**Kick-off: indoor patrol and reception robot**

Our facility customers want one machine that patrols halls, offices and server rooms at night and answers visitors by day. It is a wheeled robot with a chest touch screen and a pan-tilt head that carries a visible and a thermal camera. We plan 150 a year.

**Targets**
- Build cost below €12,000; first-year tooling below €60,000.
- At most 70 kg and, with the head at any angle, 1.4 m high. It must turn on the spot inside a 650 mm circle.
- 1 m/s; 1:12 ramps; lift gaps of 20 mm. It holds on a ramp without power, and staff can push it when it is switched off.
- Eight hours at 80 W average. One person can exchange the battery from outside.
- It stops before stairs, on touching a person, and by a hand-operated emergency stop.
- It takes our 15.6 inch touch display, 356 x 202 x 10 mm, with the viewing area between 700 and 1,050 mm above the floor.
- Two camera modules of up to 0.5 kg each. Pan is endless at 60 degrees a second; tilt runs from 45 down to 90 up at 40 degrees a second. The head holds its aim against 5 N m, also without power.
- Visitors press 100 N on a screen corner or on the head, and twist the head by hand. Nothing may break.

**It must fit our charging docks:** two spring pins on the centre line, 140 and 165 mm above the floor, reaching 10 mm beyond the dock's face; 29.2 V, 6 A; infrared guidance.

**Surroundings:** dusty floors, glazed halls in full sun, and cold server rooms next to humid corridors. A misted visible camera must clear without a visit from staff, and sunshine must not heat the camera housings directly.

Processes and suppliers are open.

# The design

**What the brief means in newtons**

At 60 kg (an estimate) the robot weighs 589 N. A 1:12 ramp pulls with 589 x 0.083 = 49 N. A 100 N push at the head's top, 1,216 mm up, acts 240 mm above the neck's floor, so the neck sees 24 N m.

**Turning inside 650 mm**

1. *Two driven wheels on the middle axis, four castors.* The robot turns about its own centre, so its circle is its own outline. With the driven axle 150 mm further back, the bumper's front would sweep 2 x (300 + 150) = 900 mm.

2. *Sprung drive wheels.* Six wheels on a rigid plate would leave the drive wheels hanging at the foot of a ramp. With castor contacts 163 and 207 mm from the axle, a 1:12 kink asks for 163 x 207 / 370 x 0.083 = 7.6 mm of travel. A 160 mm trailing arm gives about 15 mm down and 9 mm up between rubber stops. The spring presses with 80 N; with some 43 N of wheel and arm, each tyre carries about 123 N.

3. *Hub motors.* A geared motor 130 mm long behind the wheel would reach into the battery's space. A 165 mm direct-drive wheel leaves the middle free. The ramp needs 49 / 2 x 0.0825 = 2.0 N m a wheel; the motor gives 5 N m. Climbing out of a 20 mm gap on 50 mm castors takes about 170 x 0.44 = 75 N, against 121 N of rated drive. Spring-applied brakes of 4 N m hold the ramp, and holding a release button opens them for pushing, as long as the battery has charge.

**Weight low, electronics in reach**

4. *A 6 mm steel chassis plate.* Aluminium would save about 5 kg exactly where weight steadies the robot. Four slotted 30 x 30 aluminium posts, 882 mm long, rise from it. Side gussets and two 3 mm trays brace them, and the trays also carry most of the electronics.

5. *The battery lies between the posts.* 25.6 V x 30 Ah = 768 Wh, or 9.6 h at 80 W. Its floor is at 130 mm, above the bumper's top at 110 mm, so the 7 kg pack slides straight out at the back.

**A skin without moulds**

6. *Vacuum-formed ABS, 4 mm for the main shells.* Injection moulds for shells half a metre across would use up the €60,000 on one or two of them. Eight formed shells need only simple forms, and routing makes their openings. Forming asks for draft, round corners and bonded-in bosses. Small holders are printed.

7. *The screen hangs on the frame.* The display sits in a housing milled from ABS sheet, screwed through the shell to a steel bracket on the front posts. It leans 20 degrees; the viewing area spans about 771 to 953 mm.

**A head that people will twist**

8. *Worm drives.* A spur gearbox would need a brake on each axis to hold without power. A single-start worm with a 4.4 degree lead angle holds by friction. Belt 2:1 and worm 50:1 turn the motor at 1,000 rpm for 60 degrees a second. Swinging the head needs an estimated 1 N m including seal drag. A 3 N m output needs 3 / (100 x 0.45) = 0.07 N m from a stepper that holds 0.26 N m.

9. *Slip clutches.* A disc spring presses each bronze wheel against a keyed hub with 1,550 N. It slips at an estimated 6.5 N m: above the 5 N m to be held, yet low enough to spare the teeth.

10. *Endless pan.* A cable loop would limit the turns, so an 18-circuit slip ring sits in the hollow steel spindle. Two 30 x 47 bearings stand 40 mm apart. A push at the head's top, 172.5 mm above the lower one, loads the upper one with 100 x 172.5 / 40 = 431 N. The pod leads pass through the 11 mm bore of the cross shaft, plug by plug.

11. *One cross shaft carries both pods.* At its bearing, 100 N on a shield's edge x 110 mm on a 20/11 mm section gives 15 MPa.

12. *Cast, extruded and milled housings.* The head housing is a sand casting: cut from solid it would start as a block of over 5 kg, and a die-casting tool doesn't pay at 150 a year. Both pods share one extrusion, with screw lobes and camera ribs drawn in. A small wiper clears the visible camera's glass. Sheet shields, 5 mm above the pods, keep the sun off their roofs.

**Seeing stairs, feeling people**

13. Drop sensors look at the floor 655 mm from the centre, the front pair 0.45 m ahead of the castors. The brakes give 2 x 4 / 0.0825 = 97 N, or 1.6 m/s², which stops it from 1 m/s in 0.31 m on the level.

14. The bumper is a switching rubber edge, 36 mm thick over its carrier strip. One of 7 mm would end 9 mm inside the screen's lower corners, which turn 280 mm from the centre, and couldn't feel a touch there. This one reaches 300 - 280 = 20 mm past them. Near anything it sees, the robot creeps at 0.1 m/s and stops in about 3 mm plus reaction. That leaves 17 mm, or 0.17 s, for pressing the edge and for the brakes to close. The charging block is 42 mm thick, so that its contacts keep up with the bumper. The stop button, high on the back, opens two relays in series and closes the wheel brakes.

**Bought parts**

Hub motors and their driver, castors, battery, lidar, drop and ultrasonic sensors, safety edge, depth cameras, computer, router, steppers, belts, bearings, seals, slip ring and camera modules. The power, chassis and head boards are our own.

**How it is made**
- Laser cutting, with bending where needed: chassis plate, decks, trays, brackets, bumper strip, shields.
- Turning: neck, spindle, pan hub, clutch hubs, bearing caps.
- Milling: swing arms, worm blocks, pod ends, screen housing.
- Forming and routing: the shells. Hot bending: service covers, chest panel, dark window.
- Sand casting and milling: head housing.
- Hobbing: worm wheels.

**Order of assembly**
1. Arms, wheels and springs on the chassis plate; then battery tray, posts, base shell, belly pan, castors and bumper.
2. Lidar deck, slot wall, upper deck, gussets, skirt, front tray, screen bracket, neck plate and top cover.
3. The head is built on a bench, set on two pins and held by four M6 from below while the frame is open.
4. Front torso, rear tray, rear torso, waist band, screen and service covers.
5. Battery, catch and door last. An exchange undoes four door screws, four catch screws and the battery's plug.

Cables run down the posts and round the battery. The door's leads have slack to set it aside, and the head's lid lifts with its leads plugged in.

**Check against the brief**
The changes needed against tipping, named below, aren't in the model yet: it still has the small base and the drop sensors that suit it, and no ballast or fixed feet.
- Cost and tooling: not costed; due before release. Formed shells, flat sheet parts and a sand casting serve it.
- Mass: 60 kg estimated; to be weighed.
- Height: met. 1,216 mm level, and 1,152 + √(100² + 61.5²) = 1,269 mm as a shield's corner swings over.
- Turning circle: met, 600 mm at the bumper.
- Speed, ramp and holding: met by calculation. The wheels' 116 rpm give 1.0 m/s, and the ramp's 2.0 N m a wheel compares with 5 of drive and 4 of brake. Lift gaps and pushing when off: to be tested. For a flat battery the brakes still need a release by hand.
- Eight hours: met by calculation with a new battery, 9.6 h at 80 W. Below 83% of its capacity it falls short, so a reserve for age and cold has to be worked out.
- Battery exchange: met, 7 kg from the back.
- Stairs: to be tested. Forward on level floor, 0.31 m of braking leaves 0.14 m, or 0.14 s at full speed, for sensing and for the brakes to close. Down a 1:12 ramp the same brakes need 0.62 m, and in reverse the rear pair looks only 0.37 m beyond the castors. The controller therefore keeps to 0.6 m/s in reverse and down ramps, which a tilt sensor on the chassis board reports. Both together need 0.6² / (2 x 0.8) = 0.23 m, which leaves 0.14 m, or 0.23 s. Braking forward lightens the tyres, so 97 N needs a grip of 48.5 / (123 - 48.5 x 91.5 / 160) = 0.51; where dusty floors give less, the speed must drop.
- Touch stop: to be tested, also with someone who leans over the bumper, as is the emergency stop. The bumper stands 20 mm outside the screen's corners, and braking at creep takes 3 mm of that.
- Display and its height: met.
- Camera weight, pan and tilt range: met; 0.5 kg is only 5 N beside the 100 N push. Speeds: to be tested, as stepper torque falls with speed.
- Holding 5 N m: to be tested. The worm's friction margin is small, vibration may make it creep, and the clutch slips only a little above 5 N m. That assumes a friction of 0.13; at 0.10, with grease, it slips at 5. A stronger disc spring and a flatter worm thread or a brake have to be worked out.
- 100 N loads: missed for a level push at the head, as a forward one at its top tips the robot over at less than 589 x 163 / 1,216 = 79 N, because the sprung drive wheels help to lift it. Square on an upper screen corner, 100 N brings 94 x 0.97 - 34 x 0.29 = 81 N m and also lifts the front castors, which (589 - 246) x 0.163 = 56 N m hold down. Even with ballast up to 70 kg the castors would have to stand over 100 x 1,216 / 687 = 177 mm out on every side, and four would then swivel out of the 650 mm circle. Before release the robot needs that ballast, low down, and fixed feet all round near the rim of a larger base, just clear of a 1:12 ramp; the drop sensors must look further ahead for the longer braking. The base's size and the feet's reach have to be worked out, as it leans before the feet catch it; pushes from every side are then to be tested. Shaft and bearings have ample margin (15 MPa, tripled at a keyway, against some 300 for C45; 431 N against a static rating of some 4,500); screen bracket and twisting by hand are to be tested.
- Dock: contacts met, as they lie 7 mm behind the bumper's face, within the pins' 10 mm. Steering on to the pins is to be tested.
- Dust and misting: to be tested. The wiper clears only the outside; if the inside mists, the glass needs a heater.
- Sun: missed when it stands low, as the shields leave the lower 74 of each pod's 110 mm outer flank bare, and its ends. They must reach further round.

**Trade-offs I accept**
- The front castors unload at an estimated 130 N of drive, so starts are ramped.
- The worm wheels have no throat, so their contact is small and wear needs a life test.
- The pods are closed against dust, but aren't watertight.

design.py (build123d, millimetres) builds the pieces and their assembly, and ends with product, the parts list, where each made piece names the folder of its shop programs. Its other words: bodies: what moves as one, the first standing still; joins: how the copies of a body hold; joints: a tree, each at 0 in the pose drawn; holds_by: the pair that keeps a setting, or hand, or load; stops: copies that meet at the end of a range; couples: gears, screws, belts and cables; rolls: how it runs on the floor; springs: their two ends; cables: drawn only; order: each copy with the way it comes from, and how far; show: about six seconds of the product at work; along: threaded on before the wire is fixed; bends: pressed aside as the other moves; yearly: how many are made in a year; spec: the ratings, loads, sizes and flows of such a product; drives: what moves each axis; tools: tool points with their payload. Part 1 of 6:

FILE: design.py
"""Indoor patrol and reception robot: differential drive, chest screen, pan-tilt head with a visible and a thermal camera."""

import math
from functools import cache

from build123d import *


# ---------------------------------------------------------------- standards
PITCH = {1.6: 0.35, 2: 0.4, 2.5: 0.45, 3: 0.5, 4: 0.7, 5: 0.8, 6: 1, 8: 1.25, 10: 1.5}  # ISO 261 coarse
CLEAR = {1.6: 1.8, 2: 2.4, 2.5: 2.9, 3: 3.4, 4: 4.5, 5: 5.5, 6: 6.6, 8: 9, 10: 11}  # ISO 273 medium
COUNTERBORE = {1.6: 3.8, 3: 6.5, 4: 8}  # DIN 974; M1.6 for a pan head
KEY_AF = {2: 1.5, 2.5: 2, 3: 2.5, 4: 3, 5: 4, 6: 5, 8: 6}  # hexagon socket of ISO 4762
SMALL_KEY_AF = {3: 2, 4: 2.5, 5: 3, 6: 4}  # of ISO 7380 and ISO 10642
NUTS = {6: (10, 5.2), 8: (13, 6.8), 19: (22, 2.5)}  # across flats and height
STANDOFFS = {3: (5.5, 6), 4: (7, 8)}  # across flats and stud
HAMMER_NUT = (16, 7.8, 4.2, 1.8, 1.6)  # for slot 8: length, width, thickness, bevel and rib
SHOULDER_SCREW = (16, 7, 13, 2.8)  # ISO 7379 10 x 40: head, its height, thread and neck
CAP_HEAD = {2: 3.8, 2.5: 4.5, 3: 5.5, 4: 7, 5: 8.5, 6: 10, 8: 13}  # ISO 4762
BUTTON_HEAD = {3: 5.7, 4: 7.6, 5: 9.5, 6: 10.5, 8: 14}  # ISO 7380
PAN_HEAD = {1.6: (3.2, 1.3), 2.2: (4.2, 1.8), 3.5: (6.6, 2.9)}  # ISO 7045 and tapping screws
SUNK_HEAD = 2.24  # ISO 10642 head, in thread diameters
INSERT_D, INSERT_L = 4, 4  # heat-set insert M3 x 4
CLINCH = {3: (4.2, 6.3, 1.5), 4: (5.4, 7.9, 2)}  # self-clinching nuts: sheet hole, body and its height
RING_LUG = (6.4, 12, 0.8, 11, 21.5, 4.9)  # crimp ring terminal M6: hole, ring, thickness, start and end of its sleeve, and the sleeve
KEY_B, KEY_T1, KEY_T2 = 4, 2.5, 1.8  # DIN 6885 key 4 x 4: width, depth in shaft and in hub
CLIP_GROOVE, CLIP_SLOT, CLIP_T = 23.9, 1.3, 1.2  # DIN 471 circlip 25 x 1.2
LEAD_IN = 0.5
BOND, BAND_GAP = 0.1, 0.4  # a glue line, and the room under the waist band
TIGHT, RETAINED = 0.01, 0.02  # on the diameter: one ring of each bearing is tight and the other as free, or set in retaining compound
WASHER = (6.4, 12, 1.6)  # ISO 7089 M6
SIDES = (-1, 1)

# ---------------------------------------------------------------- skin
WALL = 4  # formed ABS
BASE_R, BASE_Z = 262, 85  # the seam behind the bumper
HIP = (259, 252, 320)  # radius, height and blend of each corner of the outline
WAIST = (176.5, 436, 190)
TORSO_R = 170
CHEST = (TORSO_R, 560, 1500)
PAN_Z, PAN_R, PAN_BLEND = 54, 260, 8  # belly pan
SKIRT_TOP, SKIRT_BLEND = 418, 9
SEAM = 0.5
TORSO_TOP, TOP_Z, TOP_BLEND = 964, 979, 7
MOUND_R, MOUND_TOP_R, MOUND_Z = 76, 63, 983  # the rise round the neck
FACET_BLEND = 12
SWOOP_LOW, SWOOP_HIGH = (-76, 125, 250), (190, 270, 150)  # y, z and blend of the base shell's edge
BAND_Z, BAND_H, TRIM_T = 408, 21, 2
BAND_SLIT, BAND_SCREW, BAND_ANGLE = 6, (183.3, 424, 17.6), 3.5  # it springs open at the back; radius, height and lean of its screws
BUMPER_R, BUMPER_Z, BUMPER_H = 300, 66, 44  # 20 past the screen's corners
CARRIER_H, CARRIER_SEAM, CARRIER_GAP = 36, 150, 1  # rolled strip under the bumper: height, angle and degrees of its gap
SLOT_Z, SLOT_H, SLOT_ANGLE = 184, 31, 83.5  # lidar slot; the angle is to the middle of its round ends
WINDOW_Z, WINDOW_H, WINDOW_W, WINDOW_TOP_W = 232, 21, 226, 194
WINDOW_LEAN, WINDOW_R, WINDOW_SEAT = 9.2, 260, 256.2  # the window is bent round a cylinder that leans with the skirt
DEPTH_EYES, DEPTH_EYE_D, DEPTH_LENS = (-30, 0, 30), 17, 10
SONAR_Z, SONAR_APART, SONAR_D, SONAR_L = 157, 23, 16, 12
SONAR_SLEEVE, SONAR_W, SONAR_H, SONAR_FACE = 19, 30, 50, 262.4
SONAR_FRONT = (-64, -20, 20, 64)
SONAR_REAR = (-152, 152)
STRIP_Z, STRIP_L, STRIP_W = 693, 157, 8
DISC_Z, DISC_D, DISC_RIM = 630, 93, 4
PANEL_EDGE = ((53, 657), (58, 675), (68, 693), (82, 710), (104, 726), (124, 743), (136, 765))  # x, z of the chest panel's flank
EYE_Z, CHEST_EYES = 743, ((-27, 16), (2, 8), (27, 16))  # x and diameter
MIC_Z, MIC_SLOT = 727, (54, 3.2)
HATCH_Z, HATCH_W, HATCH_H, HATCH_LAP, HATCH_T = (664, 804), 190, 132, 15, 3  # service covers
HATCH_ANGLE, HATCH_RISE = 31, 56  # their screws
VENT_W, VENT_PITCH, VENTS = 4, 7, 11  # a round grille before each fan
STOP_FACET_Z, STOP_LEAN, STOP_RISE, STOP_HOLE = 875, 6, 50, 22.5  # flat for a 22 mm stop button
DOOR_Z, DOOR_W, DOOR_H, DOOR_CORNER, DOOR_ANGLE, DOOR_SCREW_Z = 188, 190, 154, 10, 19.5, (130, 235)  # battery door
DOORWAY_Z, DOORWAY_Y, DOORWAY_D, DOORWAY_RUN = (116, 254), 225, 125, 28  # its sides are swept by a slotting disc
DOCK_Y, DOCK_Z, DOCK_W, DOCK_H, DOCK_T, DOCK_LIP = 290, 180, 72, 110, 42, 6  # charging block: the bumper stands 7 proud of its contacts
CONTACT_Z, CONTACT_D, CONTACT_T, CONTACT_L, CONTACT_THREAD = (140, 165), 18, 3, 59, 20  # M6
BEACON_X, BEACON_Z, BEACON_D = 22, 192, 10  # left and right docking sensor
SWITCH_X, SWITCH_Z, SWITCH_D, SWITCH_ROOM, SWITCH_PANEL = 17, 215, 19, 30, 3  # main switch and brake release; room for a box spanner
BOSS_ANGLES, BOSS_W, BOSS_H, BOSS_FOOT, BOSS_R, BOSS_SCREW_Z = (0, 60, 120, 180, 240, 300), 24, 36, 10, 234, 98
BOSS_PILOT = 2.8  # for a tapping screw 3.5
BOSS_BACK = 241.5  # the upright hides its screw's tip
LUG_ANGLES, LUG_R, LUG_W, LUG_H, LUG_T, LUG_SCREW_Z = (70, 150, 210, 290), 148, 24, 40, 10, 930
SEAM_STRIP_Z, SEAM_STRIP_L, SEAM_STRIP_W = 775, 340, 16  # inside the joint of the torso's halves
TOP_BLOCK_X, TOP_BLOCK_D = 90, 16  # under the top cover
THROAT_R, EAR_R, EAR_D, EAR_ANGLES = 170, 160, 24, (58, 135, 225, 302)  # the skirt's top opening

# ---------------------------------------------------------------- running gear
CHASSIS_T, STEEL_T, SHEET_T, DECK_T = 6, 4, 2, 3
CHASSIS_R, CHASSIS_Z = 254, 68
CHASSIS_TOP = CHASSIS_Z + CHASSIS_T
WHEEL_D, WHEEL_W = 165, 46
WHEEL_X, BRAKE_D, BRAKE_L = 200, 76, 26
AXLE_D, AXLE_FLAT, AXLE_Z = 16, 7, WHEEL_D / 2
WELL_W, WELL_L, ARM_WELL, CABLE_WELL = 55, 182, (70, 84), (100, 26)
ARM_X, ARM_W, ARM_TOP, ARM_END, ARM_BELLY, ARM_KNEE, ARM_RAMP = 135, 29.4, 22, 30, 7.5, 44, 35
ARM_SOLE = 0.5 - AXLE_FLAT  # the cap squeezes the axle's flat
PIVOT_Y, PIVOT_RISE, PIVOT_BOSS = -160, 9, 22  # a long, low arm, so that driving hardly lifts the body
PIVOT_D, BUSH_D, BUSH_L, BUSH_FLANGE = 10, 12, 10, (18, 1)
FORK_W, FORK_REACH, FORK_SCREWS = 40, (-13, 42), (14, 34)  # from the pivot toward the axle
CAP_T, CAP_SCREWS, ARM_THREAD = 8, 30, 15
BUFFER_D, BUFFER_H, DROOP_H, DROOP_Y, STUD_L = 20, 20, 8, -85, 6
SPRING_D, SPRING_WIRE, SPRING_L, SPRING_FREE, SPRING_COILS = 28, 2.5, 50, 82, 9.5
SPRING_Z = AXLE_Z + ARM_TOP
BRIDGE_W, BRIDGE_Y, BRIDGE_FOOT, BRIDGE_SCREW, BRIDGE_BEND, BRIDGE_GATE = 64, (-62, 50), 34, (24.5, 23), 8, (34, 42)
CASTOR_X, CASTOR_Y, CASTOR_D, CASTOR_W, CASTOR_TRAIL = 122, 185, 50, 18, 22
CASTOR_TURNS = (-20, 20, 20, -20)  # the way each one trails, and its plate is turned
CASTOR_PLATE, CASTOR_SCREWS, CASTOR_ROOM = (50, 6, 2.5), 38, 1.5  # side, corner and thickness of its plate
DROP_ANGLES, DROP_R, DROP_LEAN = (-20, 20, -145, 145), 212, 30  # they see the floor 655 from the robot's middle
DROP_SIZE, DROP_SCREWS, DROP_RISE, DROP_PLUG = (32, 14, 10), 24, 32, 10
DROP_BRACKET, DROP_FOOT_SCREWS = (34, 25, 42), (18, 17)  # width, foot and upright; its screws apart and from the heel
PAN_POSTS = [(s * x, y) for s in SIDES for x, y in ((50, -225), (240, -45), (50, 225))]
WIRE_HOLE, PASS_D, GROMMET = 8, 25, (19, 28, 2)  # bore, flange and lip of the trays' grommets

# ---------------------------------------------------------------- frame and electronics
POST, POST_X, POST_Y = 30, 85, 62  # 30 x 30 profile with 8 mm slots
POST_SLOT, POST_LIP, POST_ROOM, POST_DEEP, POST_BORE, POST_THREAD = 8.2, 2.1, 16.6, 9, 6.8, 20  # tapped M8
PLATE_Z, PLATE_T = 956, 6  # neck plate
PLATE_TOP = PLATE_Z + PLATE_T
BATTERY, BATTERY_Y, BATTERY_Z = (130, 280, 120), 67, 130  # it slides out over the bumper
TRAY_FOOT, TRAY_SCREWS = 22, (90, 252)
CATCH, CATCH_SCREWS, CATCH_Z = (80, 32), (60, 22), 132.5  # it ties the battery to its tray
CLAMP_X, CLAMP_Y, CLAMP_W, CLAMP_END, FOAM, FOAM_FITTED = 73, -25, 25, 9, (120, 25, 6), 4.5  # the bar across the battery and its foam
BATTERY_PILLAR_L = BATTERY_Z + BATTERY[2] + FOAM_FITTED - CHASSIS_TOP
WHEEL_CABLE, TIE, TIE_Z, TIE_ANGLE = 7, (3.6, 1.1), 165, 135  # each hub motor's cable is tied to a battery pillar
DECK_R, UPPER_R, DECK_REAR_R, DECK_STEP, DECK_BAY = 255, 252.5, 238, 15, (104, -84)
LIDAR_DECK_Z, UPPER_DECK_Z = SLOT_Z - DECK_T, SLOT_Z + SLOT_H
UPPER_TOP = UPPER_DECK_Z + DECK_T
PILLAR_D, PILLARS = 12, [(s * x, y) for s in SIDES for x, y in ((88, -116), (150, 150))]
WALL_SCREW_AT, WALL_SPACER_D = 224, 16  # a screw at each end of the slot's wall
DECK_PILLAR_L, SKIRT_PILLAR_L, PILLAR_THREAD = LIDAR_DECK_Z - CHASSIS_TOP, SKIRT_TOP - WALL - UPPER_TOP, 16
SLOT_WALL_Y, SLOT_WALL_X, SLOT_WALL_ANGLE, SLOT_WING, TAB_L, TAB_AT = -149, 60, 35, 235, 20, 170
LIDAR_Y, LIDAR_W, LIDAR_BASE, LIDAR_HEAD_D, LIDAR_HEAD_H, LIDAR_Z = -222, 52, 28, 46, 23, 161
LIDAR_SCREWS, CRADLE_W, CRADLE_L, CRADLE_FOOT, CRADLE_SCREWS = (36, 26), 64, 38, 22, (92, 24)
DEPTH_CAMERA, DEPTH_CAMERA_Y, CAMERA_SCREWS = (90, 25, 26), -232, 60
DRIVER, DRIVER_Y, DRIVER_SCREWS = (150, 97, 31), -145, (130, 60)
FAN, FAN_T, FAN_BORE, FAN_SCREWS, DUCT, DUCT_Y, FILTER = 80, 15, 76, 71.5, 92, 158, (77, 10)  # one in each service cover
GUSSET_Z, GUSSET_H = 313, 170
TRAY_Z, FRONT_TRAY_H, REAR_TRAY_H, TRAY_EDGE = 440, 360, 440, 15
COMPUTER, COMPUTER_Z, COMPUTER_SCREWS = (146, 130, 46), 525, (100, 100)
ROUTER, ROUTER_Z, ROUTER_SCREWS = (110, 80, 26), 800, (80, 50)
AMPLIFIER, AMPLIFIER_Z, AMPLIFIER_SCREWS = (70, 50, 18), 640, (56, 36)
POWER_BOARD, POWER_Z = (180, 110), 666
CHASSIS_BOARD, CHASSIS_BOARD_Z = (140, 90), 525
HEAD_BOARD, HEAD_BOARD_Y, HEAD_BOARD_GAP = (88, 68), 23, 6
BOARD_T, BOARD_R, BOARD_EDGE, BOARD_HOLE, BOARD_GAP, BOARD_SPAN = 1.6, 3, 5, 3.2, 8, 150
POWER_PLUGS = {"battery": (62, -40), "battery data": (45, -42), "brakes": (31, -42), "release": (18, -42), "wheels": (-4, -40), "charger": (-30, -40),
               "switch": (-48, -42), "computer": (-66, -42), "head": (68, 44), "stop": (26, 44), "router": (10, 44), "lower fan": (-12, 44),
               "upper fan": (-26, 44), "chassis": (-60, 44)}  # sockets on the boards
SENSOR_ROW = ("drop 3", "sonar 5", "dock 1", "sonar 1", "sonar 2", "drop 1", "driver", "lidar", "drop 2", "sonar 3", "sonar 4", "edge", "dock 2", "sonar 6",
              "drop 4")
CHASSIS_PLUGS = {**{name: (7 * k - 49, -32) for k, name in enumerate(SENSOR_ROW)},
                 "computer": (-44, 36), "display": (-22, 36), "amplifier": (0, 36), "power": (40, 36)}
HEAD_PLUGS = {"supply": (32, 6), "zoom line": (32, 13), "thermal line": (32, 20),
              **{name: (3 + 7 * k, -27.5) for k, name in enumerate(("wiper", "zoom", "lamp", "thermal"))},
              "tilt motor": (-10, 26), "tilt reader": (-24, 26), "pan reader": (-20, -6), "pan motor": (-30, -16)}
PLUG_H = 8
CHEST_CAMERA, CHEST_AT, CHEST_DIP = (80, 20, 26), (-156.4, 746.8), 25  # y and z of its face; it watches the way below the screen
CHEST_BARRELS, CHEST_LENS_Y = ((10, 9.5), (4, 12.8), (10, 9.5)), (-169.8, -172, -169.8)  # diameter and length; the faces of the cover lenses
HOLDER_T, HOLDER_LEG, HOLDER_ROOM = 3, 8, 1
MICROPHONE, MIC_GAP = (70, 10, 26), 50
MICROPHONES = [((k - 1.5) * MIC_SLOT[0] / 4, 2) for k in range(4)]  # x and diameter
PASS_X, SIDE_PASS_Z, MID_PASS_Z, REAR_PASS_Z = 50, 598, 698, 740  # cable ways through the trays

# ---------------------------------------------------------------- screen
SCREEN_Y, SCREEN_Z, SCREEN_LEAN = -165, 862, 20
SCREEN_W, SCREEN_H, SCREEN_DROP, SCREEN_CORNER, SCREEN_BLEND = 387, 231, 1, 8, 3
VIEW_W, VIEW_H, BEZEL_LIP, SELFIE_Y, SELFIE_D = 344, 194, 2, 107, 4
PANEL_W, PANEL_H, PANEL_T, SELFIE_BODY = 356, 202, 10, (8, 7, 5)
BACK_T, BACK_FLOOR, BACK_ROOM, BEZEL_SCREWS = 14, 3, (340, 188), (372, 200)
BACK_SINK, GRILLE, GRILLE_PITCH = 6, (26, 3.2), 6  # counterbores and speaker slots
VESA, VESA_Y, SCREEN_HOLE = 100, 30, 25  # VESA 100
SPEAKER_D, SPEAKER_T, SPEAKER_AT = 40, 5.5, (140, -60)
BRACKET_X, BRACKET_LOW, BRACKET_HIGH, BRACKET_FOOT, BRACKET_SCREW_Z = 68, -29, 90, 30, (840, 920)

# ---------------------------------------------------------------- neck and pan bearing
COLLAR_D, COLLAR_TOP = 119, 1008
NECK_D, NECK_TOP_D, NECK_TOP = 114, 111, 1067
NECK_STEM_D, NECK_BORE, NECK_FLOOR, NECK_PCD, NECK_WAY = 108, 98.4, 14, 90, 40  # four M6 on a 90 circle
NECK_THREAD, NECK_THREAD_L, FINE_PITCH = 100, 9, 1.5  # M100 x 1.5
RELIEF_W, RELIEF_D = 2.5, NECK_THREAD - 2.4  # thread relief
NECK_WIRE_R, NECK_WIRE_D, MOUNT_SCREW_R, CAMERA_PILOT = 36, 12, 38, 1.85
NECK_PIN_R, NECK_PIN_ANGLES = 46, (0, 90)  # the head goes on one way round
NECK_SLOT_L, NECK_SLOT_DEPTH = 6, 7  # the second pin stands in a slot that points at the first, so that any head fits any body
PORT_Z, PORT_W, PORT_H, PORT_LEDGE, PORT_SEAT = 1042, 25, 35, 2, 52.5
GREY_PORTS, BLACK_PORTS = (0, 180), (45, 135, 225, 315)
NECK_CAMERA, NECK_CAMERA_R, NECK_CAMERA_SCREWS, MOUNT_BORE, MOUNT_T = (20, 30, 3), 35, 23, 58, 4
NECK_CAP_D, HEAD_Z, HEAD_GAP = 106, 1090, 1
PAN_BEARING, PAN_SPAN, PAN_SEAL = (30, 47, 9), 40, (55, 72, 8)  # 6906 and a lip seal
UPPER_BEARING_Z = HEAD_Z - 11
LOWER_BEARING_Z = UPPER_BEARING_Z - PAN_SPAN
HUB_FLANGE_D, HUB_FLANGE_T, HUB_PILOT, HUB_PCD = 80, 7, 58, 69
SPINDLE_FLANGE_D, SPINDLE_FLANGE_T, SPINDLE_PCD, SPINDLE_D, SPINDLE_BORE = 54, 8, 44, 35, 14
SPINDLE_PILOT, SPINDLE_SINK, SPINDLE_FOOT, SPINDLE_SHOULDER = 30, 5, NECK_FLOOR - 6, 28
SLIP_D, SLIP_L, SLIP_Z, SLIP_STUB, SLIP_FLAT = 22, 40, 996, (8, 10), 3
LOCKNUT = (45, 9)  # self-locking KMK6, M30 x 1.5
GUIDE_D, GUIDE_Y, GUIDE_TOP, GUIDE_T, GUIDE_SCREWS, GUIDE_FOOT, GUIDE_SLIT, GUIDE_PLAY = 12, -45, 46, 3, 11, 6, 4, 0.3

# ---------------------------------------------------------------- head
HEAD_W, HEAD_H, HEAD_CORNER, HEAD_DRAFT, LID_T, LID_BLEND = 116, 118, 8, 1, 8, 5
HEAD_DEPTH, HEAD_WALL, HEAD_FLOOR, CAST_STOCK = 140, 5, 6, 1.5
LID_SINK, LID_THREAD, BOSS_THREAD = 4.5, 5.2, 11
PAD_X, PAD_SPAN, BAY_L, BAY_CORNER, LID_SCREWS, LID_BOSS = 46, ((-66, 27), (-27, 27)), 122, 10.5, (100, 124), 11
TILT_RISE, TILT_UP, TILT_DOWN = 62, 90, 45  # the range
TILT_Z = HEAD_Z + TILT_RISE
TILT_BEARING, TILT_SEAL = (20, 37, 9), (20, 28, 4)  # 6904 and a lip seal
CAP_X, CAP_D, CAP_FLANGE, CAP_NOSE_D, CAP_L = 56, 52, 3.5, 36, 6.5
CAP_PCD, CAP_TURN, CAP_SPIGOT = 45, -22.5, 0.9  # the shaft floats 0.2 between both spigots
SHAFT_L, SHAFT_D, SHAFT_BORE, SHAFT_COLLAR, SHAFT_WAY = 152, 24, 11, 30, (15, 42, 10)
PIN_D, PIN_L, PIN_X, PIN_ANGLE, PIN_SPARE = 4, 16, 42, 45, 13  # tilt stops, 3 degrees past the range
PIN_SEAT, SHAFT_PIN_L, PIN_SINK = PIN_D - 0.02, 20, 6  # reamed for a press fit
DOWEL_L, DOWEL_SEAT, DOWEL_HOLE = 12, PIN_D + 0.02, (6.5, 7.8)  # locating pins: a sliding fit, reamed and drilled so deep
MODULE, TEETH, WORM_D, BACKLASH, PRESSURE = 1, 50, 13, 0.08, 20
HELIX = math.degrees(math.asin(MODULE / WORM_D))
GEAR_D = MODULE * TEETH / math.cos(math.radians(HELIX))
WORM_LEAD = math.pi * GEAR_D / TEETH
CENTRES = (GEAR_D + WORM_D) / 2
GEAR_FACE, GEAR_BORE, GEAR_HUB_D, GEAR_HUB_L, GEAR_KEY, GEAR_PLAY = 10, 25, 34, 12, 10, 0.03
CLUTCH_D, CLUTCH_FLANGE, CLUTCH_WASHER = 46, 3, (25.2, 50, SHEET_T)  # each wheel slips at about 6.5 N m
DISC_SPRING, DISC_FITTED = (25.4, 50, 1.25), 1.65  # DIN 2093 C 50, 2.85 high when free: 1550 N
WORM_L, WORM_SPAN, WORM_NECK, WORM_END, WORM_BEARING = 24, 40, 10, 45, (8, 16, 5)  # 688 bearings
BLOCK_H, BLOCK_TOP, BLOCK_IN, BLOCK_OUT, BLOCK_HEEL, BLOCK_GAP, BLOCK_WAY = 16, 11, 10, 18, 4, 36, 12.5
BLOCK_FACE = WORM_SPAN / 2 + WORM_BEARING[2]
WORM_SHIM = (13, 15.9, 0.3)  # on the heel, under the outer ring; its thickness is picked so that the worm turns freely without end float
BLOCK_BORE_L = 2 * BLOCK_FACE + WORM_SHIM[2]
BLOCK_SCREWS, BLOCK_SCREW_OUT, PLATE_SCREWS = (-21, 10), 12.5, ((13, 6), (13, -10.5), (-6, -10.5))
BLOCK_THREADS, BLOCK_SINK = (8, 11, 6), 2.5  # depths for motor plate, feet and reader, and of the feet's screw heads
BLOCK_PINS, BLOCK_PIN_OUT, BLOCK_SLOT_L = (-24, 21), 6, 5  # two pins fix the centre distance; the first stands in a slot along the worm
RING_D, RING_T, READER, READER_SCREWS = 41, 6, (26, 7, 20), 12  # magnetic ring encoder
MOTOR_S, MOTOR_L, MOTOR_SCREWS, MOTOR_PILOT, MOTOR_SHAFT, MOTOR_OUT, MOTOR_SLIDE = 42.3, 34, 31, 22, (5, 24), 4, 2  # NEMA 17
BELT_PITCH, BELT_W, BELT_TEETH, BELT_CENTRES, WORM_PULLEY, MOTOR_PULLEY, PULLEY_L = 2, 6, 77, 46.57, 40, 20, 16  # GT2
MOTOR_UP = math.sqrt(BELT_CENTRES**2 - MOTOR_OUT**2)

# ---------------------------------------------------------------- pods
POD_X, POD_W, POD_H, POD_CORNER, POD_SCREWS = 108, 90, 110, 5, (81, 76)
POD_L, POD_WALL, END_T, LOBE = 154, 3, 8, 9
SLED, SLED_Z, SLED_SCREWS, SLED_FIXINGS, SLED_RIB = (70, 120), -44.7, (30, 40), (60, 90), 8
END_BORE, END_SINK, END_CHAMFER = 6, 3.5, 1
END_THREAD = 10
POD_HUB_D, POD_HUB_T, POD_HUB_NOSE, POD_HUB_PCD, POD_KEY = 44, 12, 28, 36, 10
POD_LIP, POD_LIP_D, DIMPLE = 2, 16, (4.2, 1.5)  # the hub stops on the shaft's end, and its set screw stands in a dimple
ZOOM_D, ZOOM_DROP, THERMAL_D, PANE_RIM = 56, 10.5, 61, 2.5
PANE_D, PANE_T, PANE_SEAT, O_RING, RETAINER_PCD = 68, 3.4, 5, (62, 2), 75
PANE_ROOM, RETAINER_THREAD = PANE_D + 0.4, 5  # the O-ring, squeezed 20%, beds the pane and keeps dust out; the pods aren't watertight
LAMP_AT, LAMP_L, LAMP_W, LAMP_PITCH, LUX_AT, LUX_D = (6, 42), 45, 13, 16, (37.5, 47.5), 4
WIPER_AT, WIPER_L, WIPER_W, WIPER_PARK, WIPER_HUB = (-25, 30), 68, 6, 11, 9
WIPER_SWEEP, WIPER_T, BLADE_H, BLADE_L, WIPER_SEAT, WIPER_POCKET, WIPER_SCREWS = 70, 2.5, 7, 46, 4.5, 16.5, 9  # N20 gear motor
WIPER_BORE, WIPER_SINK, WIPER_GAP, WIPER_SCREW_Z, BLADE_PRESS = 3, 2.1, 0.5, 3.5, 0.3
WIPER_PILOT, WIPER_PILOT_L = 4.2, 1  # for the motor's collar
WIPER_RIB, WIPER_GROOVE = 2, 3.2  # two ribs stiffen the arm and hold the blade's back between them
SHIELD_T, SHIELD_OUT, SHIELD_H, SHIELD_BEND, SPACER_W, SPACER_T = 1.5, 53, 42, 5, 21, 5
SHIELD_L, SPACER_L, SHIELD_SCREWS = 200, 166, 100

# ---------------------------------------------------------------- bought units
CASTOR_HEAD, CASTOR_HUB, RIM_D = 36, 22, 130
BATTERY_PLUG, BATTERY_PLUG_AT, HANDLE, HANDLE_Z = (30, 16, 6), (42, 104), (104, 44, 8), 60  # on the battery's rear face
FAN_HUB, FAN_BLADES = 35, 7
SWITCH_L, SWITCH_THREAD, BEACON_L = 30, 18, 8
STOP_BODY, STOP_HEAD, STOP_THREAD, STOP_TRAVEL, STOP_NUT = (29.5, 11, 47), (40, 19, 39), 13, 5, (29, 6)
SCREEN_BOARD, SCREEN_BOARD_Y, NECK_LENS = (130, 60, 6), -52, (12, 9)
MOTOR_THREAD, MOTOR_FLAT, READER_GAP = 4.5, 2, 1
PULLEYS, PULLEY_HUB, BELT_LAND, BELT_BACK = {20: (5, 16, 16, 3), 40: (8, 18, 28, 4)}, 7, 0.254, 0.376  # bore, hub, flange and set screw
ZOOM_BLOCK, ZOOM_LENS, THERMAL_CORE, THERMAL_LENS, LENS_REACH = (50, 90, 60), 48, (44, 56, 64), 46, 72
WIPER_MOTOR, WIPER_SHAFT, WIPER_FLAT, BLADE_AT = (12, 10, 9, 33), 10, 1, 20

# ---------------------------------------------------------------- places
UP = (Align.CENTER, Align.CENTER, Align.MIN)
DOWN = (Align.CENTER, Align.CENTER, Align.MAX)
FLIP = Rot(180, 0, 0)
TO_FRONT, TO_REAR, TO_RIGHT = Plane.XZ.location, Rot(0, 0, 180) * Plane.XZ.location, Plane.YZ.location


def sin(degrees):
    return math.sin(math.radians(degrees))


def cos(degrees):
    return math.cos(math.radians(degrees))


def tan(degrees):
    return math.tan(math.radians(degrees))


def lift(z):
    return Pos(0, 0, z)


def grid(dx, dy, z=0):
    return [Pos(sx * dx / 2, sy * dy / 2, z) for sy in SIDES for sx in SIDES]


def pair(dx, z=0):
    return [Pos(s * dx / 2, 0, z) for s in SIDES]


def circle(pcd, z=0, start=45):
    return [Pos(pcd / 2 * cos(a + start), pcd / 2 * sin(a + start), z) for a in (0, 90, 180, 270)]


def on(frames, places):
    """Each of the places in each of the frames."""
    return [f * p for f in (frames if isinstance(frames, list) else [frames]) for p in (places if isinstance(places, list) else [places])]


def round_body(angle, r, z=0):
    """Upright, at an angle from the front toward the right."""
    return Rot(0, 0, angle) * Pos(0, -r, z)


def outward(angle, r, z):
    return round_body(angle, r, z) * TO_FRONT


def on_skin(angle, z):
    """Square to the skin of the base, which runs straight up from the bumper into the hip's arc."""
    r, corner, arc = HIP
    low, high = [math.degrees(math.atan2(*side)) for side in ((BASE_R - r, corner - BASE_Z), (r - WAIST[0], WAIST[1] - corner))]
    reach = arc * tan((high - low) / 2)
    rise = z - corner + reach * cos(low)
    lean = math.degrees(math.asin(sin(low) + max(rise, 0) / arc))
    return outward(angle, r + reach * sin(low) - min(rise, 0) * tan(low) - arc * (cos(low) - cos(lean)), z) * Rot(-lean, 0, 0)


def board_holes(size, z=0):
    """One in each corner, and two across the middle of a long board."""
    dx, dy = (side - 2 * BOARD_EDGE for side in size)
    return grid(dx, dy, z) + [Pos(0, s * dy / 2, z) for s in SIDES if dx > BOARD_SPAN]


SCREEN = Pos(0, SCREEN_Y, SCREEN_Z) * Rot(90 - SCREEN_LEAN, 0, 0)
SCREEN_FACET = SCREEN * lift(-PANEL_T - BACK_T)
STOP_FACET = Rot(0, 0, 180) * Pos(0, -TORSO_R, STOP_FACET_Z) * Rot(90 - STOP_LEAN, 0, 0)
STOP = STOP_FACET * Pos(0, STOP_RISE, 0)
VESA_HOLES = on(Pos(0, VESA_Y, 0), grid(VESA, VESA))
BEZEL_HOLES = on(Pos(0, -SCREEN_DROP, 0), grid(*BEZEL_SCREWS))
SPEAKERS = on(Pos(0, SPEAKER_AT[1], 0), pair(2 * SPEAKER_AT[0]))
SPEAKER_SLOTS = on(SPEAKERS, [Pos(0, (k - 1.5) * GRILLE_PITCH) for k in range(4)])
HATCH_SCREWS = [outward(180 + s * HATCH_ANGLE, TORSO_R, t * HATCH_RISE) for s in SIDES for t in SIDES]
SONAR_EYES = [Pos(0, s * SONAR_APART / 2, 0) for s in SIDES]
SONARS = [outward(a, SONAR_FACE, SONAR_Z) for a in SONAR_FRONT + SONAR_REAR]
DOCK = Pos(0, DOCK_Y, 0) * TO_REAR
BEACONS, SWITCHES = on(Pos(0, BEACON_Z), pair(2 * BEACON_X)), on(Pos(0, SWITCH_Z), pair(2 * SWITCH_X))
DOOR_SCREWS = [on_skin(180 + s * DOOR_ANGLE, z) for z in DOOR_SCREW_Z for s in SIDES]
DOOR_HEADS = on(DOOR_SCREWS, lift(BOND + HATCH_T))
BOSS_HOLES = [round_body(a, BOSS_R) for a in BOSS_ANGLES]
EARS = [round_body(a, EAR_R) for a in EAR_ANGLES]
LUGS = [round_body(a, LUG_R) for a in LUG_ANGLES]
BACK_SCREWS = [outward(a, TORSO_R, LUG_SCREW_Z) for a in LUG_ANGLES[1:3]]
TOP_BLOCKS = pair(2 * TOP_BLOCK_X)
BAND_SCREWS = [outward(180 + s * BAND_ANGLE, *BAND_SCREW[:2]) * Rot(-BAND_SCREW[2], 0, 0) for s in SIDES]
DROPS = [round_body(a, DROP_R) for a in DROP_ANGLES]
DROP_FEET = on(Pos(0, -DROP_FOOT_SCREWS[1]), pair(DROP_FOOT_SCREWS[0]))
DROP_SEAT = lift(SHEET_T / 2) * Rot(90 + DROP_LEAN, 0, 0) * Pos(0, DROP_RISE, SHEET_T / 2)  # on its bracket
DROP_EYES = [outward(a, -on_skin(0, WINDOW_Z).position.Y, WINDOW_Z) for a in DROP_ANGLES]
POSTS = grid(2 * POST_X, 2 * POST_Y)
CASTORS = grid(2 * CASTOR_X, 2 * CASTOR_Y)
CASTOR_PLATES = [place * Rot(0, 0, turn) for place, turn in zip(CASTORS, CASTOR_TURNS)]
CASTOR_HOLES = grid(CASTOR_SCREWS, CASTOR_SCREWS)
CASTOR_AXLE = Pos(CASTOR_TRAIL, 0, CASTOR_D / 2 - CHASSIS_Z) * TO_FRONT
ARMS = pair(2 * ARM_X)
FORK_HOLES = [Pos(0, y, 0) for y in FORK_SCREWS]
CAP_HOLES = [Pos(0, s * CAP_SCREWS / 2, 0) for s in SIDES]
BRIDGE_HOLES = [Pos(s * BRIDGE_SCREW[0], y + t * BRIDGE_SCREW[1], 0) for s in SIDES for t, y in zip(SIDES, BRIDGE_Y)]
CLAMP_HOLES = on(Pos(0, CLAMP_Y, 0), pair(2 * CLAMP_X))
TRAY_HOLES = on(Pos(0, BATTERY_Y, 0), grid(*TRAY_SCREWS))
CATCH_SEAT = Pos(0, BATTERY_Y + BATTERY[1] / 2, CATCH_Z) * TO_REAR
CATCH_HOLES = grid(*CATCH_SCREWS)  # the lower two go into the tray, the upper two into the battery
FAN_HOLES = grid(FAN_SCREWS, FAN_SCREWS)
WINGS = [Pos(s * SLOT_WALL_X, SLOT_WALL_Y, 0) * Rot(0, 0, 90 - s * (90 - SLOT_WALL_ANGLE)) for s in SIDES]
TABS = [Pos(0, SLOT_WALL_Y, 0), *on(WINGS, Pos(TAB_AT, 0, 0))]
WALL_SCREWS = [wing * Pos(WALL_SCREW_AT, 0, SLOT_H / 2) * Rot(s * 90, 0, 0) * lift(SHEET_T / 2) for s, wing in zip(SIDES, WINGS)]
WALL_SPACERS = [wing * Pos(WALL_SCREW_AT, s * (SHEET_T + WALL_SPACER_D) / 2) * Rot(0, 0, 90 - s * 90) for s, wing in zip(SIDES, WINGS)]
PILLAR_FEET = [Pos(x, y) for x, y in PILLARS] + WALL_SPACERS
FRONT_TRAY = Pos(0, -POST_Y - POST / 2, 0) * TO_FRONT  # y in these frames is the height above the floor
REAR_TRAY = Pos(0, POST_Y + POST / 2, 0) * TO_REAR
GUSSETS = [outward(s * 90, POST_X + POST / 2, GUSSET_Z) for s in SIDES]
GUSSET_HOLES = grid(2 * POST_Y, GUSSET_H - 2 * TRAY_EDGE)
FRONT_TRAY_HOLES = on(Pos(0, TRAY_Z + FRONT_TRAY_H / 2, 0), grid(2 * POST_X, FRONT_TRAY_H - 2 * TRAY_EDGE))
REAR_TRAY_HOLES = on(Pos(0, TRAY_Z + REAR_TRAY_H / 2, 0), grid(2 * POST_X, REAR_TRAY_H - 2 * TRAY_EDGE))
FRONT_PASSES = [*on(Pos(0, SIDE_PASS_Z, 0), pair(2 * PASS_X)), Pos(0, MID_PASS_Z, 0)]
REAR_PASSES = on(Pos(0, REAR_PASS_Z, 0), pair(2 * PASS_X))
BRACKET_HOLES = [Pos(s * POST_X, z, 0) for z in BRACKET_SCREW_Z for s in SIDES]
COMPUTER_HOLES = on(Pos(0, COMPUTER_Z, 0), grid(*COMPUTER_SCREWS))
ROUTER_HOLES = on(Pos(0, ROUTER_Z, 0), grid(*ROUTER_SCREWS))
AMPLIFIER_HOLES = on(Pos(0, AMPLIFIER_Z, 0), grid(*AMPLIFIER_SCREWS))
POWER_HOLES = on(Pos(0, POWER_Z, 0), board_holes(POWER_BOARD))
CHASSIS_BOARD_HOLES = on(Pos(0, CHASSIS_BOARD_Z, 0), board_holes(CHASSIS_BOARD))
MIC_HOLES = on(Pos(0, MIC_Z, 0), pair(CAMERA_SCREWS))
CHEST_SEAT = Pos(0, *CHEST_AT) * Rot(90 + CHEST_DIP, 0, 0) * lift(-CHEST_CAMERA[2])
NECK_PINS = [round_body(a, NECK_PIN_R) for a in NECK_PIN_ANGLES]
NECK_SLOT = NECK_PINS[1] * Rot(0, 0, (NECK_PIN_ANGLES[0] - NECK_PIN_ANGLES[1]) / 2)
NECK_CAMERAS = [outward(a, NECK_CAMERA_R, PORT_Z) for a in BLACK_PORTS]
NECK_CAMERA_HOLES = [Pos(0, s * NECK_CAMERA_SCREWS / 2, 0) for s in SIDES]
HEAD = lift(HEAD_Z)
HEAD_BOARD_HOLES = on(Pos(0, HEAD_BOARD_Y, 0), board_holes(HEAD_BOARD))
GUIDE_HOLES = on(Pos(0, GUIDE_Y, 0), pair(GUIDE_SCREWS))
GEARS = [lift(HEAD_FLOOR + BLOCK_H), Plane((BLOCK_H - PAD_X, 0, TILT_RISE), x_dir=(0, 0, 1), z_dir=(1, 0, 0)).location]  # pan and tilt, in the housing
WORMS = on(GEARS, Pos(0, CENTRES, 0) * TO_RIGHT)  # z along the worm, x away from its wheel, y away from its seat
BLOCK_FEET = [Pos(BLOCK_SCREW_OUT, -BLOCK_H, z) * Rot(90, 0, 0) for z in BLOCK_SCREWS]
BLOCK_DOWELS = [Pos(BLOCK_PIN_OUT, -BLOCK_H, z) * Rot(90, 0, 0) for z in BLOCK_PINS]
READER_HOLES = [Pos(BLOCK_SCREW_OUT, BLOCK_TOP, s * READER_SCREWS / 2) * Rot(-90, 0, 0) for s in SIDES]
MOTOR = Pos(MOTOR_OUT, MOTOR_UP, 0)
CAPS = [outward(s * 90, CAP_X, TILT_RISE) for s in SIDES]
SHAFT = Plane((0, 0, TILT_RISE), x_dir=(0, 0, 1), z_dir=(1, 0, 0)).location  # x up, y to the front
STOP_PINS = [SHAFT * Rot(0, 0, PIN_ANGLE + a) * Pos(CAP_PCD / 2, 0, CAP_X) for a in (TILT_DOWN + PIN_SPARE, -TILT_UP - PIN_SPARE)]
SHAFT_PIN = Rot(0, 0, PIN_ANGLE) * Pos(SHAFT_D / 2, 0, PIN_X) * Rot(0, 90, 0)
PODS = [Pos(s * POD_X, 0, TILT_Z) * Rot(0, 0, 90 - s * 90) for s in SIDES]  # -x is toward the housing
POD_SIDE = Pos(-POD_W / 2, 0, 0) * Plane(origin=(0, 0, 0), x_dir=(0, 0, 1), z_dir=(-1, 0, 0)).location
POD_ENDS = [Pos(0, -POD_L / 2, 0) * TO_FRONT, Pos(0, POD_L / 2, 0) * TO_REAR]
POD_FRONTS = [Pos(s * POD_X, -POD_L / 2, TILT_Z) * TO_FRONT for s in SIDES]
POD_BACKS = [Pos(s * POD_X, POD_L / 2, TILT_Z) * TO_REAR for s in SIDES]
PANES = [Pos(0, -ZOOM_DROP, 0), Pos(0, 0, 0)]
SHIELD_HOLES = [Pos(0, s * SHIELD_SCREWS / 2, 0) for s in SIDES]
WIPER = Pos(*WIPER_AT, 0) * Rot(0, 0, -90 - WIPER_PARK)  # x along the parked arm


# ---------------------------------------------------------------- features
def holes(places, d, depth=None):
    with Locations(*places):
        Hole(d / 2, depth)


def tapped(places, m, depth):
    """Blind threads, drilled two pitches deeper."""
    holes(places, m, depth)
    holes(places, round(m - PITCH[m], 2), depth + 2 * PITCH[m])


def countersunk(places, m, depth, deeper=0):
    with Locations(*on(places, lift(deeper))):
        CounterSinkHole(CLEAR[m] / 2, SUNK_HEAD * m / 2 + deeper, depth + deeper, counter_sink_angle=90)


def counterbored(places, m, sink, depth, d=None):
    with Locations(*places):
        CounterBoreHole(CLEAR[m] / 2, (d or COUNTERBORE[m]) / 2, sink, depth)


def spun(profile):
    """Revolves an outline of (radius, height) about z."""
    with BuildSketch(Plane.XZ) as half:
        Polygon(*profile, align=None)
    revolve(half.sketch, Axis.Z)


def blend(sketch, corners, among=None):
    """Rounds the corners (x, y, radius) of the sketch in work."""
    for x, y, r in corners:
        fillet((among or sketch.vertices()).sort_by_distance((x, y, 0))[0], r)


def bent(plane, line, thickness, radius):
    """The section of a bent sheet, from its middle line."""
    with BuildSketch(plane) as section:
        with BuildLine():
            FilletPolyline(*line, radius=radius + thickness / 2)
        trace(line_width=thickness)
    return section.sketch


def hat(low, high, a, b, foot):
    """The middle line of a strap that rises between a and b."""
    return [(a - foot, low), (a, low), (a, high), (b, high), (b, low), (b + foot, low)]


def round_both(a, b, apart):
    """The outline round two circles of these radii, the first at the origin and the second along x."""
    u = (a - b) / apart
    v = math.sqrt(1 - u * u)
    with BuildSketch() as shape:
        with BuildLine():
            ThreePointArc((a * u, a * v), (-a, 0), (a * u, -a * v))
            ThreePointArc((apart + b * u, b * v), (apart + b, 0), (apart + b * u, -b * v))
            for s in SIDES:
                Line((a * u, s * a * v), (apart + b * u, s * b * v))
        make_face()
    return shape.sketch


def keyway(place, length):
    """A DIN 6885 keyway in a shaft; the place is on its crown, x along it."""
    with BuildSketch(Plane(place)) as slot:
        SlotOverall(length, KEY_B)
    extrude(slot.sketch, -KEY_T1, mode=Mode.SUBTRACT)


def hub_keyway(bore):
    Box(bore / 2 + KEY_T2, KEY_B, 100, align=(Align.MIN, Align.CENTER, Align.CENTER), mode=Mode.SUBTRACT)


def tube_profile(bore, d, length, c=LEAD_IN):
    a, b = bore / 2, d / 2
    return [(a + c, 0), (b - c, 0), (b, c), (b, length - c), (b - c, length), (a + c, length), (a, length - c), (a, c)]


def wrapped(shape, radius, thickness, axis=Location()):
    """A sheet bent round a cylinder, with the outline as it is seen from the front."""
    with BuildPart() as form:
        with Locations(axis):
            Cylinder(radius, 4 * TORSO_TOP)
    with BuildPart() as shadow:
        extrude(shape, 2 * BASE_R, dir=(0, -1, 0))
    face = (form.faces().filter_by(GeomType.CYLINDER)[0] & shadow.part).faces()[0]
    thicken(face, thickness)


# ---------------------------------------------------------------- the skin and its shells
@cache
def outline(inset=0.0, low=PAN_Z, high=TOP_Z, shoulder=0):
    """Half the body's section between two heights, that far inside its outer face."""
    line = [(BASE_R + 1, BASE_Z - (HIP[1] - BASE_Z) / (BASE_R - HIP[0])), HIP[:2], WAIST[:2], CHEST[:2], (TORSO_R, HEAD_Z)]
    with BuildSketch() as whole:
        Polygon(*line, *[(-r, z) for r, z in reversed(line)], align=None)
        blend(whole, [HIP, WAIST, CHEST])
        if inset:
            offset(amount=-inset, kind=Kind.INTERSECTION)
    hip = whole.edges().filter_by(GeomType.CIRCLE).sort_by(Axis.Y)[0]
    with BuildSketch() as half:
        with BuildLine():
            add(whole.edges() - [hip])
            Spline(*[hip @ (k / 6) for k in range(7)], tangents=(hip % 0, hip % 1))
        make_face()
        with Locations((0, low)):
            Rectangle(2 * BASE_R, high - low, align=Align.MIN, mode=Mode.INTERSECT)
        if shoulder:
            blend(half, [(BASE_R, high, shoulder)], half.vertices().group_by(Axis.Y)[-1])
    return half.sketch


def turned(section, mode=Mode.ADD):
    """Revolves a half section about z, with its seam at the back."""
    revolve(Plane.YZ * section, Axis.Z, mode=mode)


@cache
def skin(inset=0.0, low=PAN_Z, high=TOP_Z):
    """The whole body as one solid."""
    with BuildPart() as body:
        turned(outline(inset, low, high))
    return body.part


@cache
def torso(inset=0.0):
    """The skin above the waist with the flats for screen and stop button, closed by the top."""
    with BuildPart() as body:
        revolve(Plane.XZ * outline(inset, BAND_Z - inset, TOP_Z - inset), Axis.Z)
        for facet in (SCREEN_FACET, STOP_FACET):
            plane = Plane(facet * lift(-inset))
            with Locations(plane):
                Box(4 * TORSO_R, 4 * TORSO_R, 100, align=UP, mode=Mode.SUBTRACT)
            flat = body.faces().filter_by(plane).sort_by(SortBy.AREA)[-1]
            fillet(flat.edges().filter_by(GeomType.ELLIPSE), FACET_BLEND - inset)
        fillet(body.faces().sort_by(Axis.Z)[-1].edges(), TOP_BLEND - inset)
        with Locations(lift(TOP_Z - inset)):
            Cone(MOUND_R - inset / 6, MOUND_TOP_R - inset / 6, MOUND_Z - TOP_Z, align=UP)
    return body.part


@cache
def belly(inset=0.0):
    rise = BASE_Z - PAN_Z
    with BuildPart() as body:
        spun([(0, PAN_Z + inset), (PAN_R - inset + (BASE_R - PAN_R) * inset / rise, PAN_Z + inset), (2 * BASE_R - PAN_R - inset, BASE_Z + rise),
              (0, BASE_Z + rise)])
        fillet(body.faces().sort_by(Axis.Z)[0].edges(), PAN_BLEND - inset)
    return body.part


def between(low, high):
    with Locations(lift(low)):
        Box(4 * BASE_R, 4 * BASE_R, high - low, align=UP, mode=Mode.INTERSECT)


def under_swoop(rise=0.0):
    """All that lies below the base shell's edge, seen from the side."""
    (y0, z0, r0), (y1, z1, r1), far = SWOOP_LOW, SWOOP_HIGH, BUMPER_R + 20
    with BuildSketch(Plane.YZ) as side:
        Polygon((-far, 0), (far, 0), (far, z1 + rise), (y1, z1 + rise), (y0, z0 + rise), (-far, z0 + rise), align=None)
        blend(side, [(y0, z0, r0), (y1, z1, r1)])
    return side.sketch


def wells(plane):
    with BuildSketch(plane) as cut:
        with Locations(*pair(2 * WHEEL_X)):
            Rectangle(WELL_W, WELL_L)
        with Locations(*pair(2 * ARM_X + ARM_WELL[0] - FORK_W)):
            Rectangle(*ARM_WELL)
        with Locations(*ARMS):
            Rectangle(*CABLE_WELL)
        fillet(cut.vertices(), 6)
    return cut.sketch


def make_belly_pan():
    with BuildPart() as pan:
        add(belly())
        add(belly(WALL), mode=Mode.SUBTRACT)
        between(0, BASE_Z - SEAM)
        extrude(wells(Plane.XY), CHASSIS_Z, mode=Mode.SUBTRACT)
        with BuildSketch():
            with Locations(*CASTOR_PLATES):
                RectangleRounded(*[CASTOR_PLATE[0] + 2 * CASTOR_ROOM] * 2, CASTOR_PLATE[1] + CASTOR_ROOM)
        extrude(amount=CHASSIS_Z, mode=Mode.SUBTRACT)
        holes([Pos(x, y) for x, y in PAN_POSTS], CLEAR[4])
    return pan.part

def make_base_shell():
    with BuildPart() as shell:
        turned(outline(0, BASE_Z, SKIRT_TOP) - outline(WALL))
        extrude(under_swoop(), 2 * BASE_R, both=True, mode=Mode.INTERSECT)
        holes(on(SONARS[len(SONAR_FRONT):], SONAR_EYES), SONAR_SLEEVE, 15)
        holes([outward(a, BASE_R, BOSS_SCREW_Z) for a in BOSS_ANGLES], CLEAR[4], 15)
        holes([outward(CARRIER_SEAM, BASE_R, BOSS_SCREW_Z)], WIRE_HOLE, 15)
        holes(DROP_EYES[2:], DEPTH_EYE_D, 15)
        with BuildSketch(Plane.XY.offset(DOORWAY_Z[0])):
            with Locations((0, DOORWAY_Y)):
                SlotCenterToCenter(DOORWAY_RUN, DOORWAY_D)
        extrude(amount=DOORWAY_Z[1] - DOORWAY_Z[0], mode=Mode.SUBTRACT)
        holes(DOOR_SCREWS, INSERT_D, 2 * WALL)
    return shell.part


def dock_outline(margin):
    with BuildSketch() as shape:
        with Locations((0, DOCK_Z)):
            RectangleRounded(DOCK_W + 2 * margin, DOCK_H + 2 * margin, DOOR_CORNER + margin)
    return shape.sketch


def door_outline():
    with BuildSketch() as shape:
        with Locations((0, DOOR_Z)):
            RectangleRounded(DOOR_W, DOOR_H, DOOR_CORNER)
    return shape.sketch


def make_battery_door():
    """It lies on the base shell and carries the charging block."""
    with BuildPart() as door:
        revolve(Plane.XZ * (outline(-BOND - HATCH_T, BASE_Z, SKIRT_TOP) - outline(-BOND)), Axis.Z)
        extrude(TO_REAR * (door_outline() - dock_outline(SEAM)), BUMPER_R, mode=Mode.INTERSECT)
        countersunk(DOOR_HEADS, 3, 2 * HATCH_T)
    return door.part


def make_drop_window():
    with BuildPart() as window:
        Cylinder(DEPTH_EYE_D / 2 - BOND, TRIM_T, align=UP)
    return window.part


def throat(plane):
    """The skirt's top opening, with an ear for each pillar."""
    with BuildSketch(plane) as opening:
        Circle(THROAT_R)
        with Locations(*on(EARS, Pos(0, -EAR_D / 4))):
            SlotCenterToCenter(EAR_D / 2, EAR_D, rotation=90, mode=Mode.SUBTRACT)
        flanks = opening.edges().filter_by(GeomType.LINE)
        fillet([v for v in opening.vertices() if abs(math.hypot(v.X, v.Y) - THROAT_R) < 0.01 and any(e.distance_to(v) < 0.01 for e in flanks)], 6)
    return opening.sketch


SLOT_ENDS = [outward(s * SLOT_ANGLE, BASE_R, SLOT_Z + SLOT_H / 2) for s in SIDES]


def make_skirt():
    with BuildPart() as skirt:
        turned(outline(0, BASE_Z, SKIRT_TOP, SKIRT_BLEND) - outline(WALL, PAN_Z, SKIRT_TOP - WALL, SKIRT_BLEND - WALL))
        extrude(under_swoop(SEAM), 2 * BASE_R, both=True, mode=Mode.SUBTRACT)
        extrude(throat(Plane.XY.offset(SKIRT_TOP)), -2 * WALL, mode=Mode.SUBTRACT)
        with BuildSketch(Plane.XZ.rotated((0, 0, -90 - SLOT_ANGLE))):
            with Locations((BASE_R, SLOT_Z + SLOT_H / 2)):
                Rectangle(40, SLOT_H)
        revolve(axis=Axis.Z, revolution_arc=2 * SLOT_ANGLE, mode=Mode.SUBTRACT)
        holes(SLOT_ENDS, SLOT_H, 20)
        holes(on(SONARS[: len(SONAR_FRONT)], SONAR_EYES), SONAR_SLEEVE, 15)
        holes([Pos(x, -BASE_R, WINDOW_Z) * TO_FRONT for x in DEPTH_EYES], DEPTH_EYE_D, 25)
        holes(DROP_EYES[:2], DEPTH_EYE_D, 15)
        holes(on(lift(SKIRT_TOP), EARS), CLEAR[5], 2 * WALL)
    return skirt.part


def make_waist_band():
    with BuildPart() as band:
        turned(outline(-BAND_GAP - TRIM_T, BAND_Z, BAND_Z + BAND_H) - outline(-BAND_GAP))
        with Locations((0, TORSO_R, BAND_Z)):
            Box(BAND_SLIT, TORSO_R, 4 * BAND_H, mode=Mode.SUBTRACT)
        holes(BAND_SCREWS, CLEAR[3], 2 * TRIM_T)
    return band.part


def chest_openings():
    with BuildSketch(Plane.XZ) as openings:
        for x, d in CHEST_EYES:
            with Locations((x, EYE_Z)):
                Circle(d / 2)
        with Locations((0, MIC_Z)):
            SlotOverall(*MIC_SLOT)
    return openings.sketch


def make_torso_front():
    with BuildPart() as shell:
        add(torso())
        add(torso(WALL), mode=Mode.SUBTRACT)
        between(SKIRT_TOP + SEAM, TORSO_TOP - SEAM)
        split(bisect_by=Plane.XZ.offset(SEAM / 2))
        extrude(chest_openings(), BASE_R, mode=Mode.SUBTRACT)
        holes(on(SCREEN_FACET, VESA_HOLES), CLEAR[5], 2 * WALL)
        holes([SCREEN_FACET * Pos(0, VESA_Y)], SCREEN_HOLE, 2 * WALL)
    return shell.part


def hatch_openings():
    with BuildSketch(Plane.XZ) as openings:
        with Locations(*[(0, z) for z in HATCH_Z]):
            RectangleRounded(HATCH_W - 2 * HATCH_LAP, HATCH_H - 2 * HATCH_LAP, 12)
    return openings.sketch


def make_torso_rear():
    with BuildPart() as shell:
        add(torso())
        add(torso(WALL), mode=Mode.SUBTRACT)
        between(SKIRT_TOP + SEAM, TORSO_TOP - SEAM)
        split(bisect_by=Plane.XZ.offset(-SEAM / 2), keep=Keep.BOTTOM)
        extrude(hatch_openings(), -BASE_R, mode=Mode.SUBTRACT)
        holes(on([lift(z) for z in HATCH_Z], HATCH_SCREWS) + BAND_SCREWS, INSERT_D, 2 * WALL)
        holes(BACK_SCREWS, CLEAR[3], 2 * WALL)
        holes([STOP], STOP_HOLE, 2 * WALL)
    return shell.part


def make_top_cover():
    with BuildPart() as cover:
        add(torso())
        add(torso(WALL), mode=Mode.SUBTRACT)
        between(TORSO_TOP, HEAD_Z)
        holes([lift(MOUND_Z)], NECK_STEM_D + 1, 4 * WALL)
    return cover.part


def make_service_cover():
    with BuildSketch(Plane.XZ) as shape:
        RectangleRounded(HATCH_W, HATCH_H, 10)
        for k in range(VENTS):
            z = (k - (VENTS - 1) / 2) * VENT_PITCH
            with Locations((0, z)):
                SlotCenterToCenter(int(2 * math.sqrt(((FAN_BORE - VENT_W) / 2) ** 2 - z * z)), VENT_W, mode=Mode.SUBTRACT)
    with BuildPart() as cover:
        wrapped(shape.sketch, TORSO_R, HATCH_T)
        holes(on(Rot(0, 0, 180), HATCH_SCREWS), CLEAR[3], 2 * HATCH_T)
    return cover.part


def make_fan_duct():
    """Bonded in a service cover, so that its fan draws through grille and filter only; z = 0 is the fan's seat."""
    with BuildPart() as duct:
        with BuildSketch():
            RectangleRounded(DUCT, DUCT, 8)
        extrude(amount=TORSO_R - DUCT_Y)
        with Locations(lift(-DUCT_Y) * TO_FRONT):
            Cylinder(TORSO_R - BOND, 2 * DUCT, mode=Mode.INTERSECT)
        holes([Pos()], FAN_BORE)
        holes(FAN_HOLES, BOSS_PILOT)
    return duct.part


def make_chest_holder():
    """Bonded in the front half, it keeps the camera on its three eyes; z = 0 is the camera's back."""
    width, height, depth = CHEST_CAMERA
    with BuildPart() as holder:
        with Locations(lift(-HOLDER_T)):
            Box(width + 2 * (HOLDER_ROOM + HOLDER_LEG), height, 2 * depth, align=UP)
        Box(width + 2 * HOLDER_ROOM, 2 * height, 2 * depth, align=UP, mode=Mode.SUBTRACT)
        with Locations(CHEST_SEAT.inverse() * lift(EYE_Z)):
            Cylinder(TORSO_R - WALL - BOND, DISC_D, mode=Mode.INTERSECT)
        holes(pair(CAMERA_SCREWS), CLEAR[3])
        holes([Pos()], DROP_PLUG)
    return holder.part


def make_chest_panel():
    rim = DISC_D / 2 + DISC_RIM
    with BuildSketch(Plane.XZ) as shape:
        with BuildLine():
            flank = Spline((rim, DISC_Z), *PANEL_EDGE, tangents=((0, 1), (0.3, 1)))
            mirror(flank, Plane.YZ)
            Line(flank @ 1, (-PANEL_EDGE[-1][0], PANEL_EDGE[-1][1]))
            ThreePointArc((-rim, DISC_Z), (0, DISC_Z - rim), (rim, DISC_Z))
        make_face()
        with Locations((0, DISC_Z)):
            Circle(DISC_D / 2 + SEAM, mode=Mode.SUBTRACT)
    with BuildPart() as panel:
        wrapped(shape.sketch - chest_openings(), TORSO_R + BOND, TRIM_T)
    return panel.part


def make_chest_disc():
    with BuildSketch(Plane.XZ) as shape:
        Circle(DISC_D / 2)
    with BuildPart() as disc:
        wrapped(shape.sketch, TORSO_R + BOND, TRIM_T)
    return disc.part


WINDOW_AXIS = Pos(0, -WINDOW_SEAT, 0) * Rot(-WINDOW_LEAN, 0, 0) * Pos(0, WINDOW_R, 0)


def make_dark_window():
    with BuildSketch(Plane.XZ) as shape:
        Polygon(*[(w / 2, t * WINDOW_H / 2) for w, t in ((-WINDOW_W, -1), (WINDOW_W, -1), (WINDOW_TOP_W, 1), (-WINDOW_TOP_W, 1))], align=None)
        fillet(shape.vertices().group_by(Axis.Y)[-1], 8)
        fillet(shape.vertices().group_by(Axis.Y)[0], 1.5)
    with BuildPart() as window:
        wrapped(shape.sketch, WINDOW_R, TRIM_T, WINDOW_AXIS)
    return window.part


def make_side_strip():
    with BuildPart() as strip:
        with BuildSketch():
            SlotOverall(STRIP_L, STRIP_W, rotation=90)
        extrude(amount=TRIM_T)
    return strip.part


def make_seam_strip():
    """Bonded in the front half; the rear half slides over it."""
    with BuildPart() as strip:
        with BuildSketch():
            RectangleRounded(SEAM_STRIP_W, SEAM_STRIP_L, 3)
        extrude(amount=TRIM_T)
    return strip.part


TOP_BLOCK_H = TOP_Z - WALL - BOND - PLATE_TOP


def make_top_block():
    """Bonded under the top cover and screwed to the neck plate from below."""
    with BuildPart() as block:
        Cylinder(TOP_BLOCK_D / 2, TOP_BLOCK_H, align=UP)
        holes([Pos()], BOSS_PILOT)
    return block.part


CARRIER_R = BASE_R + BOND
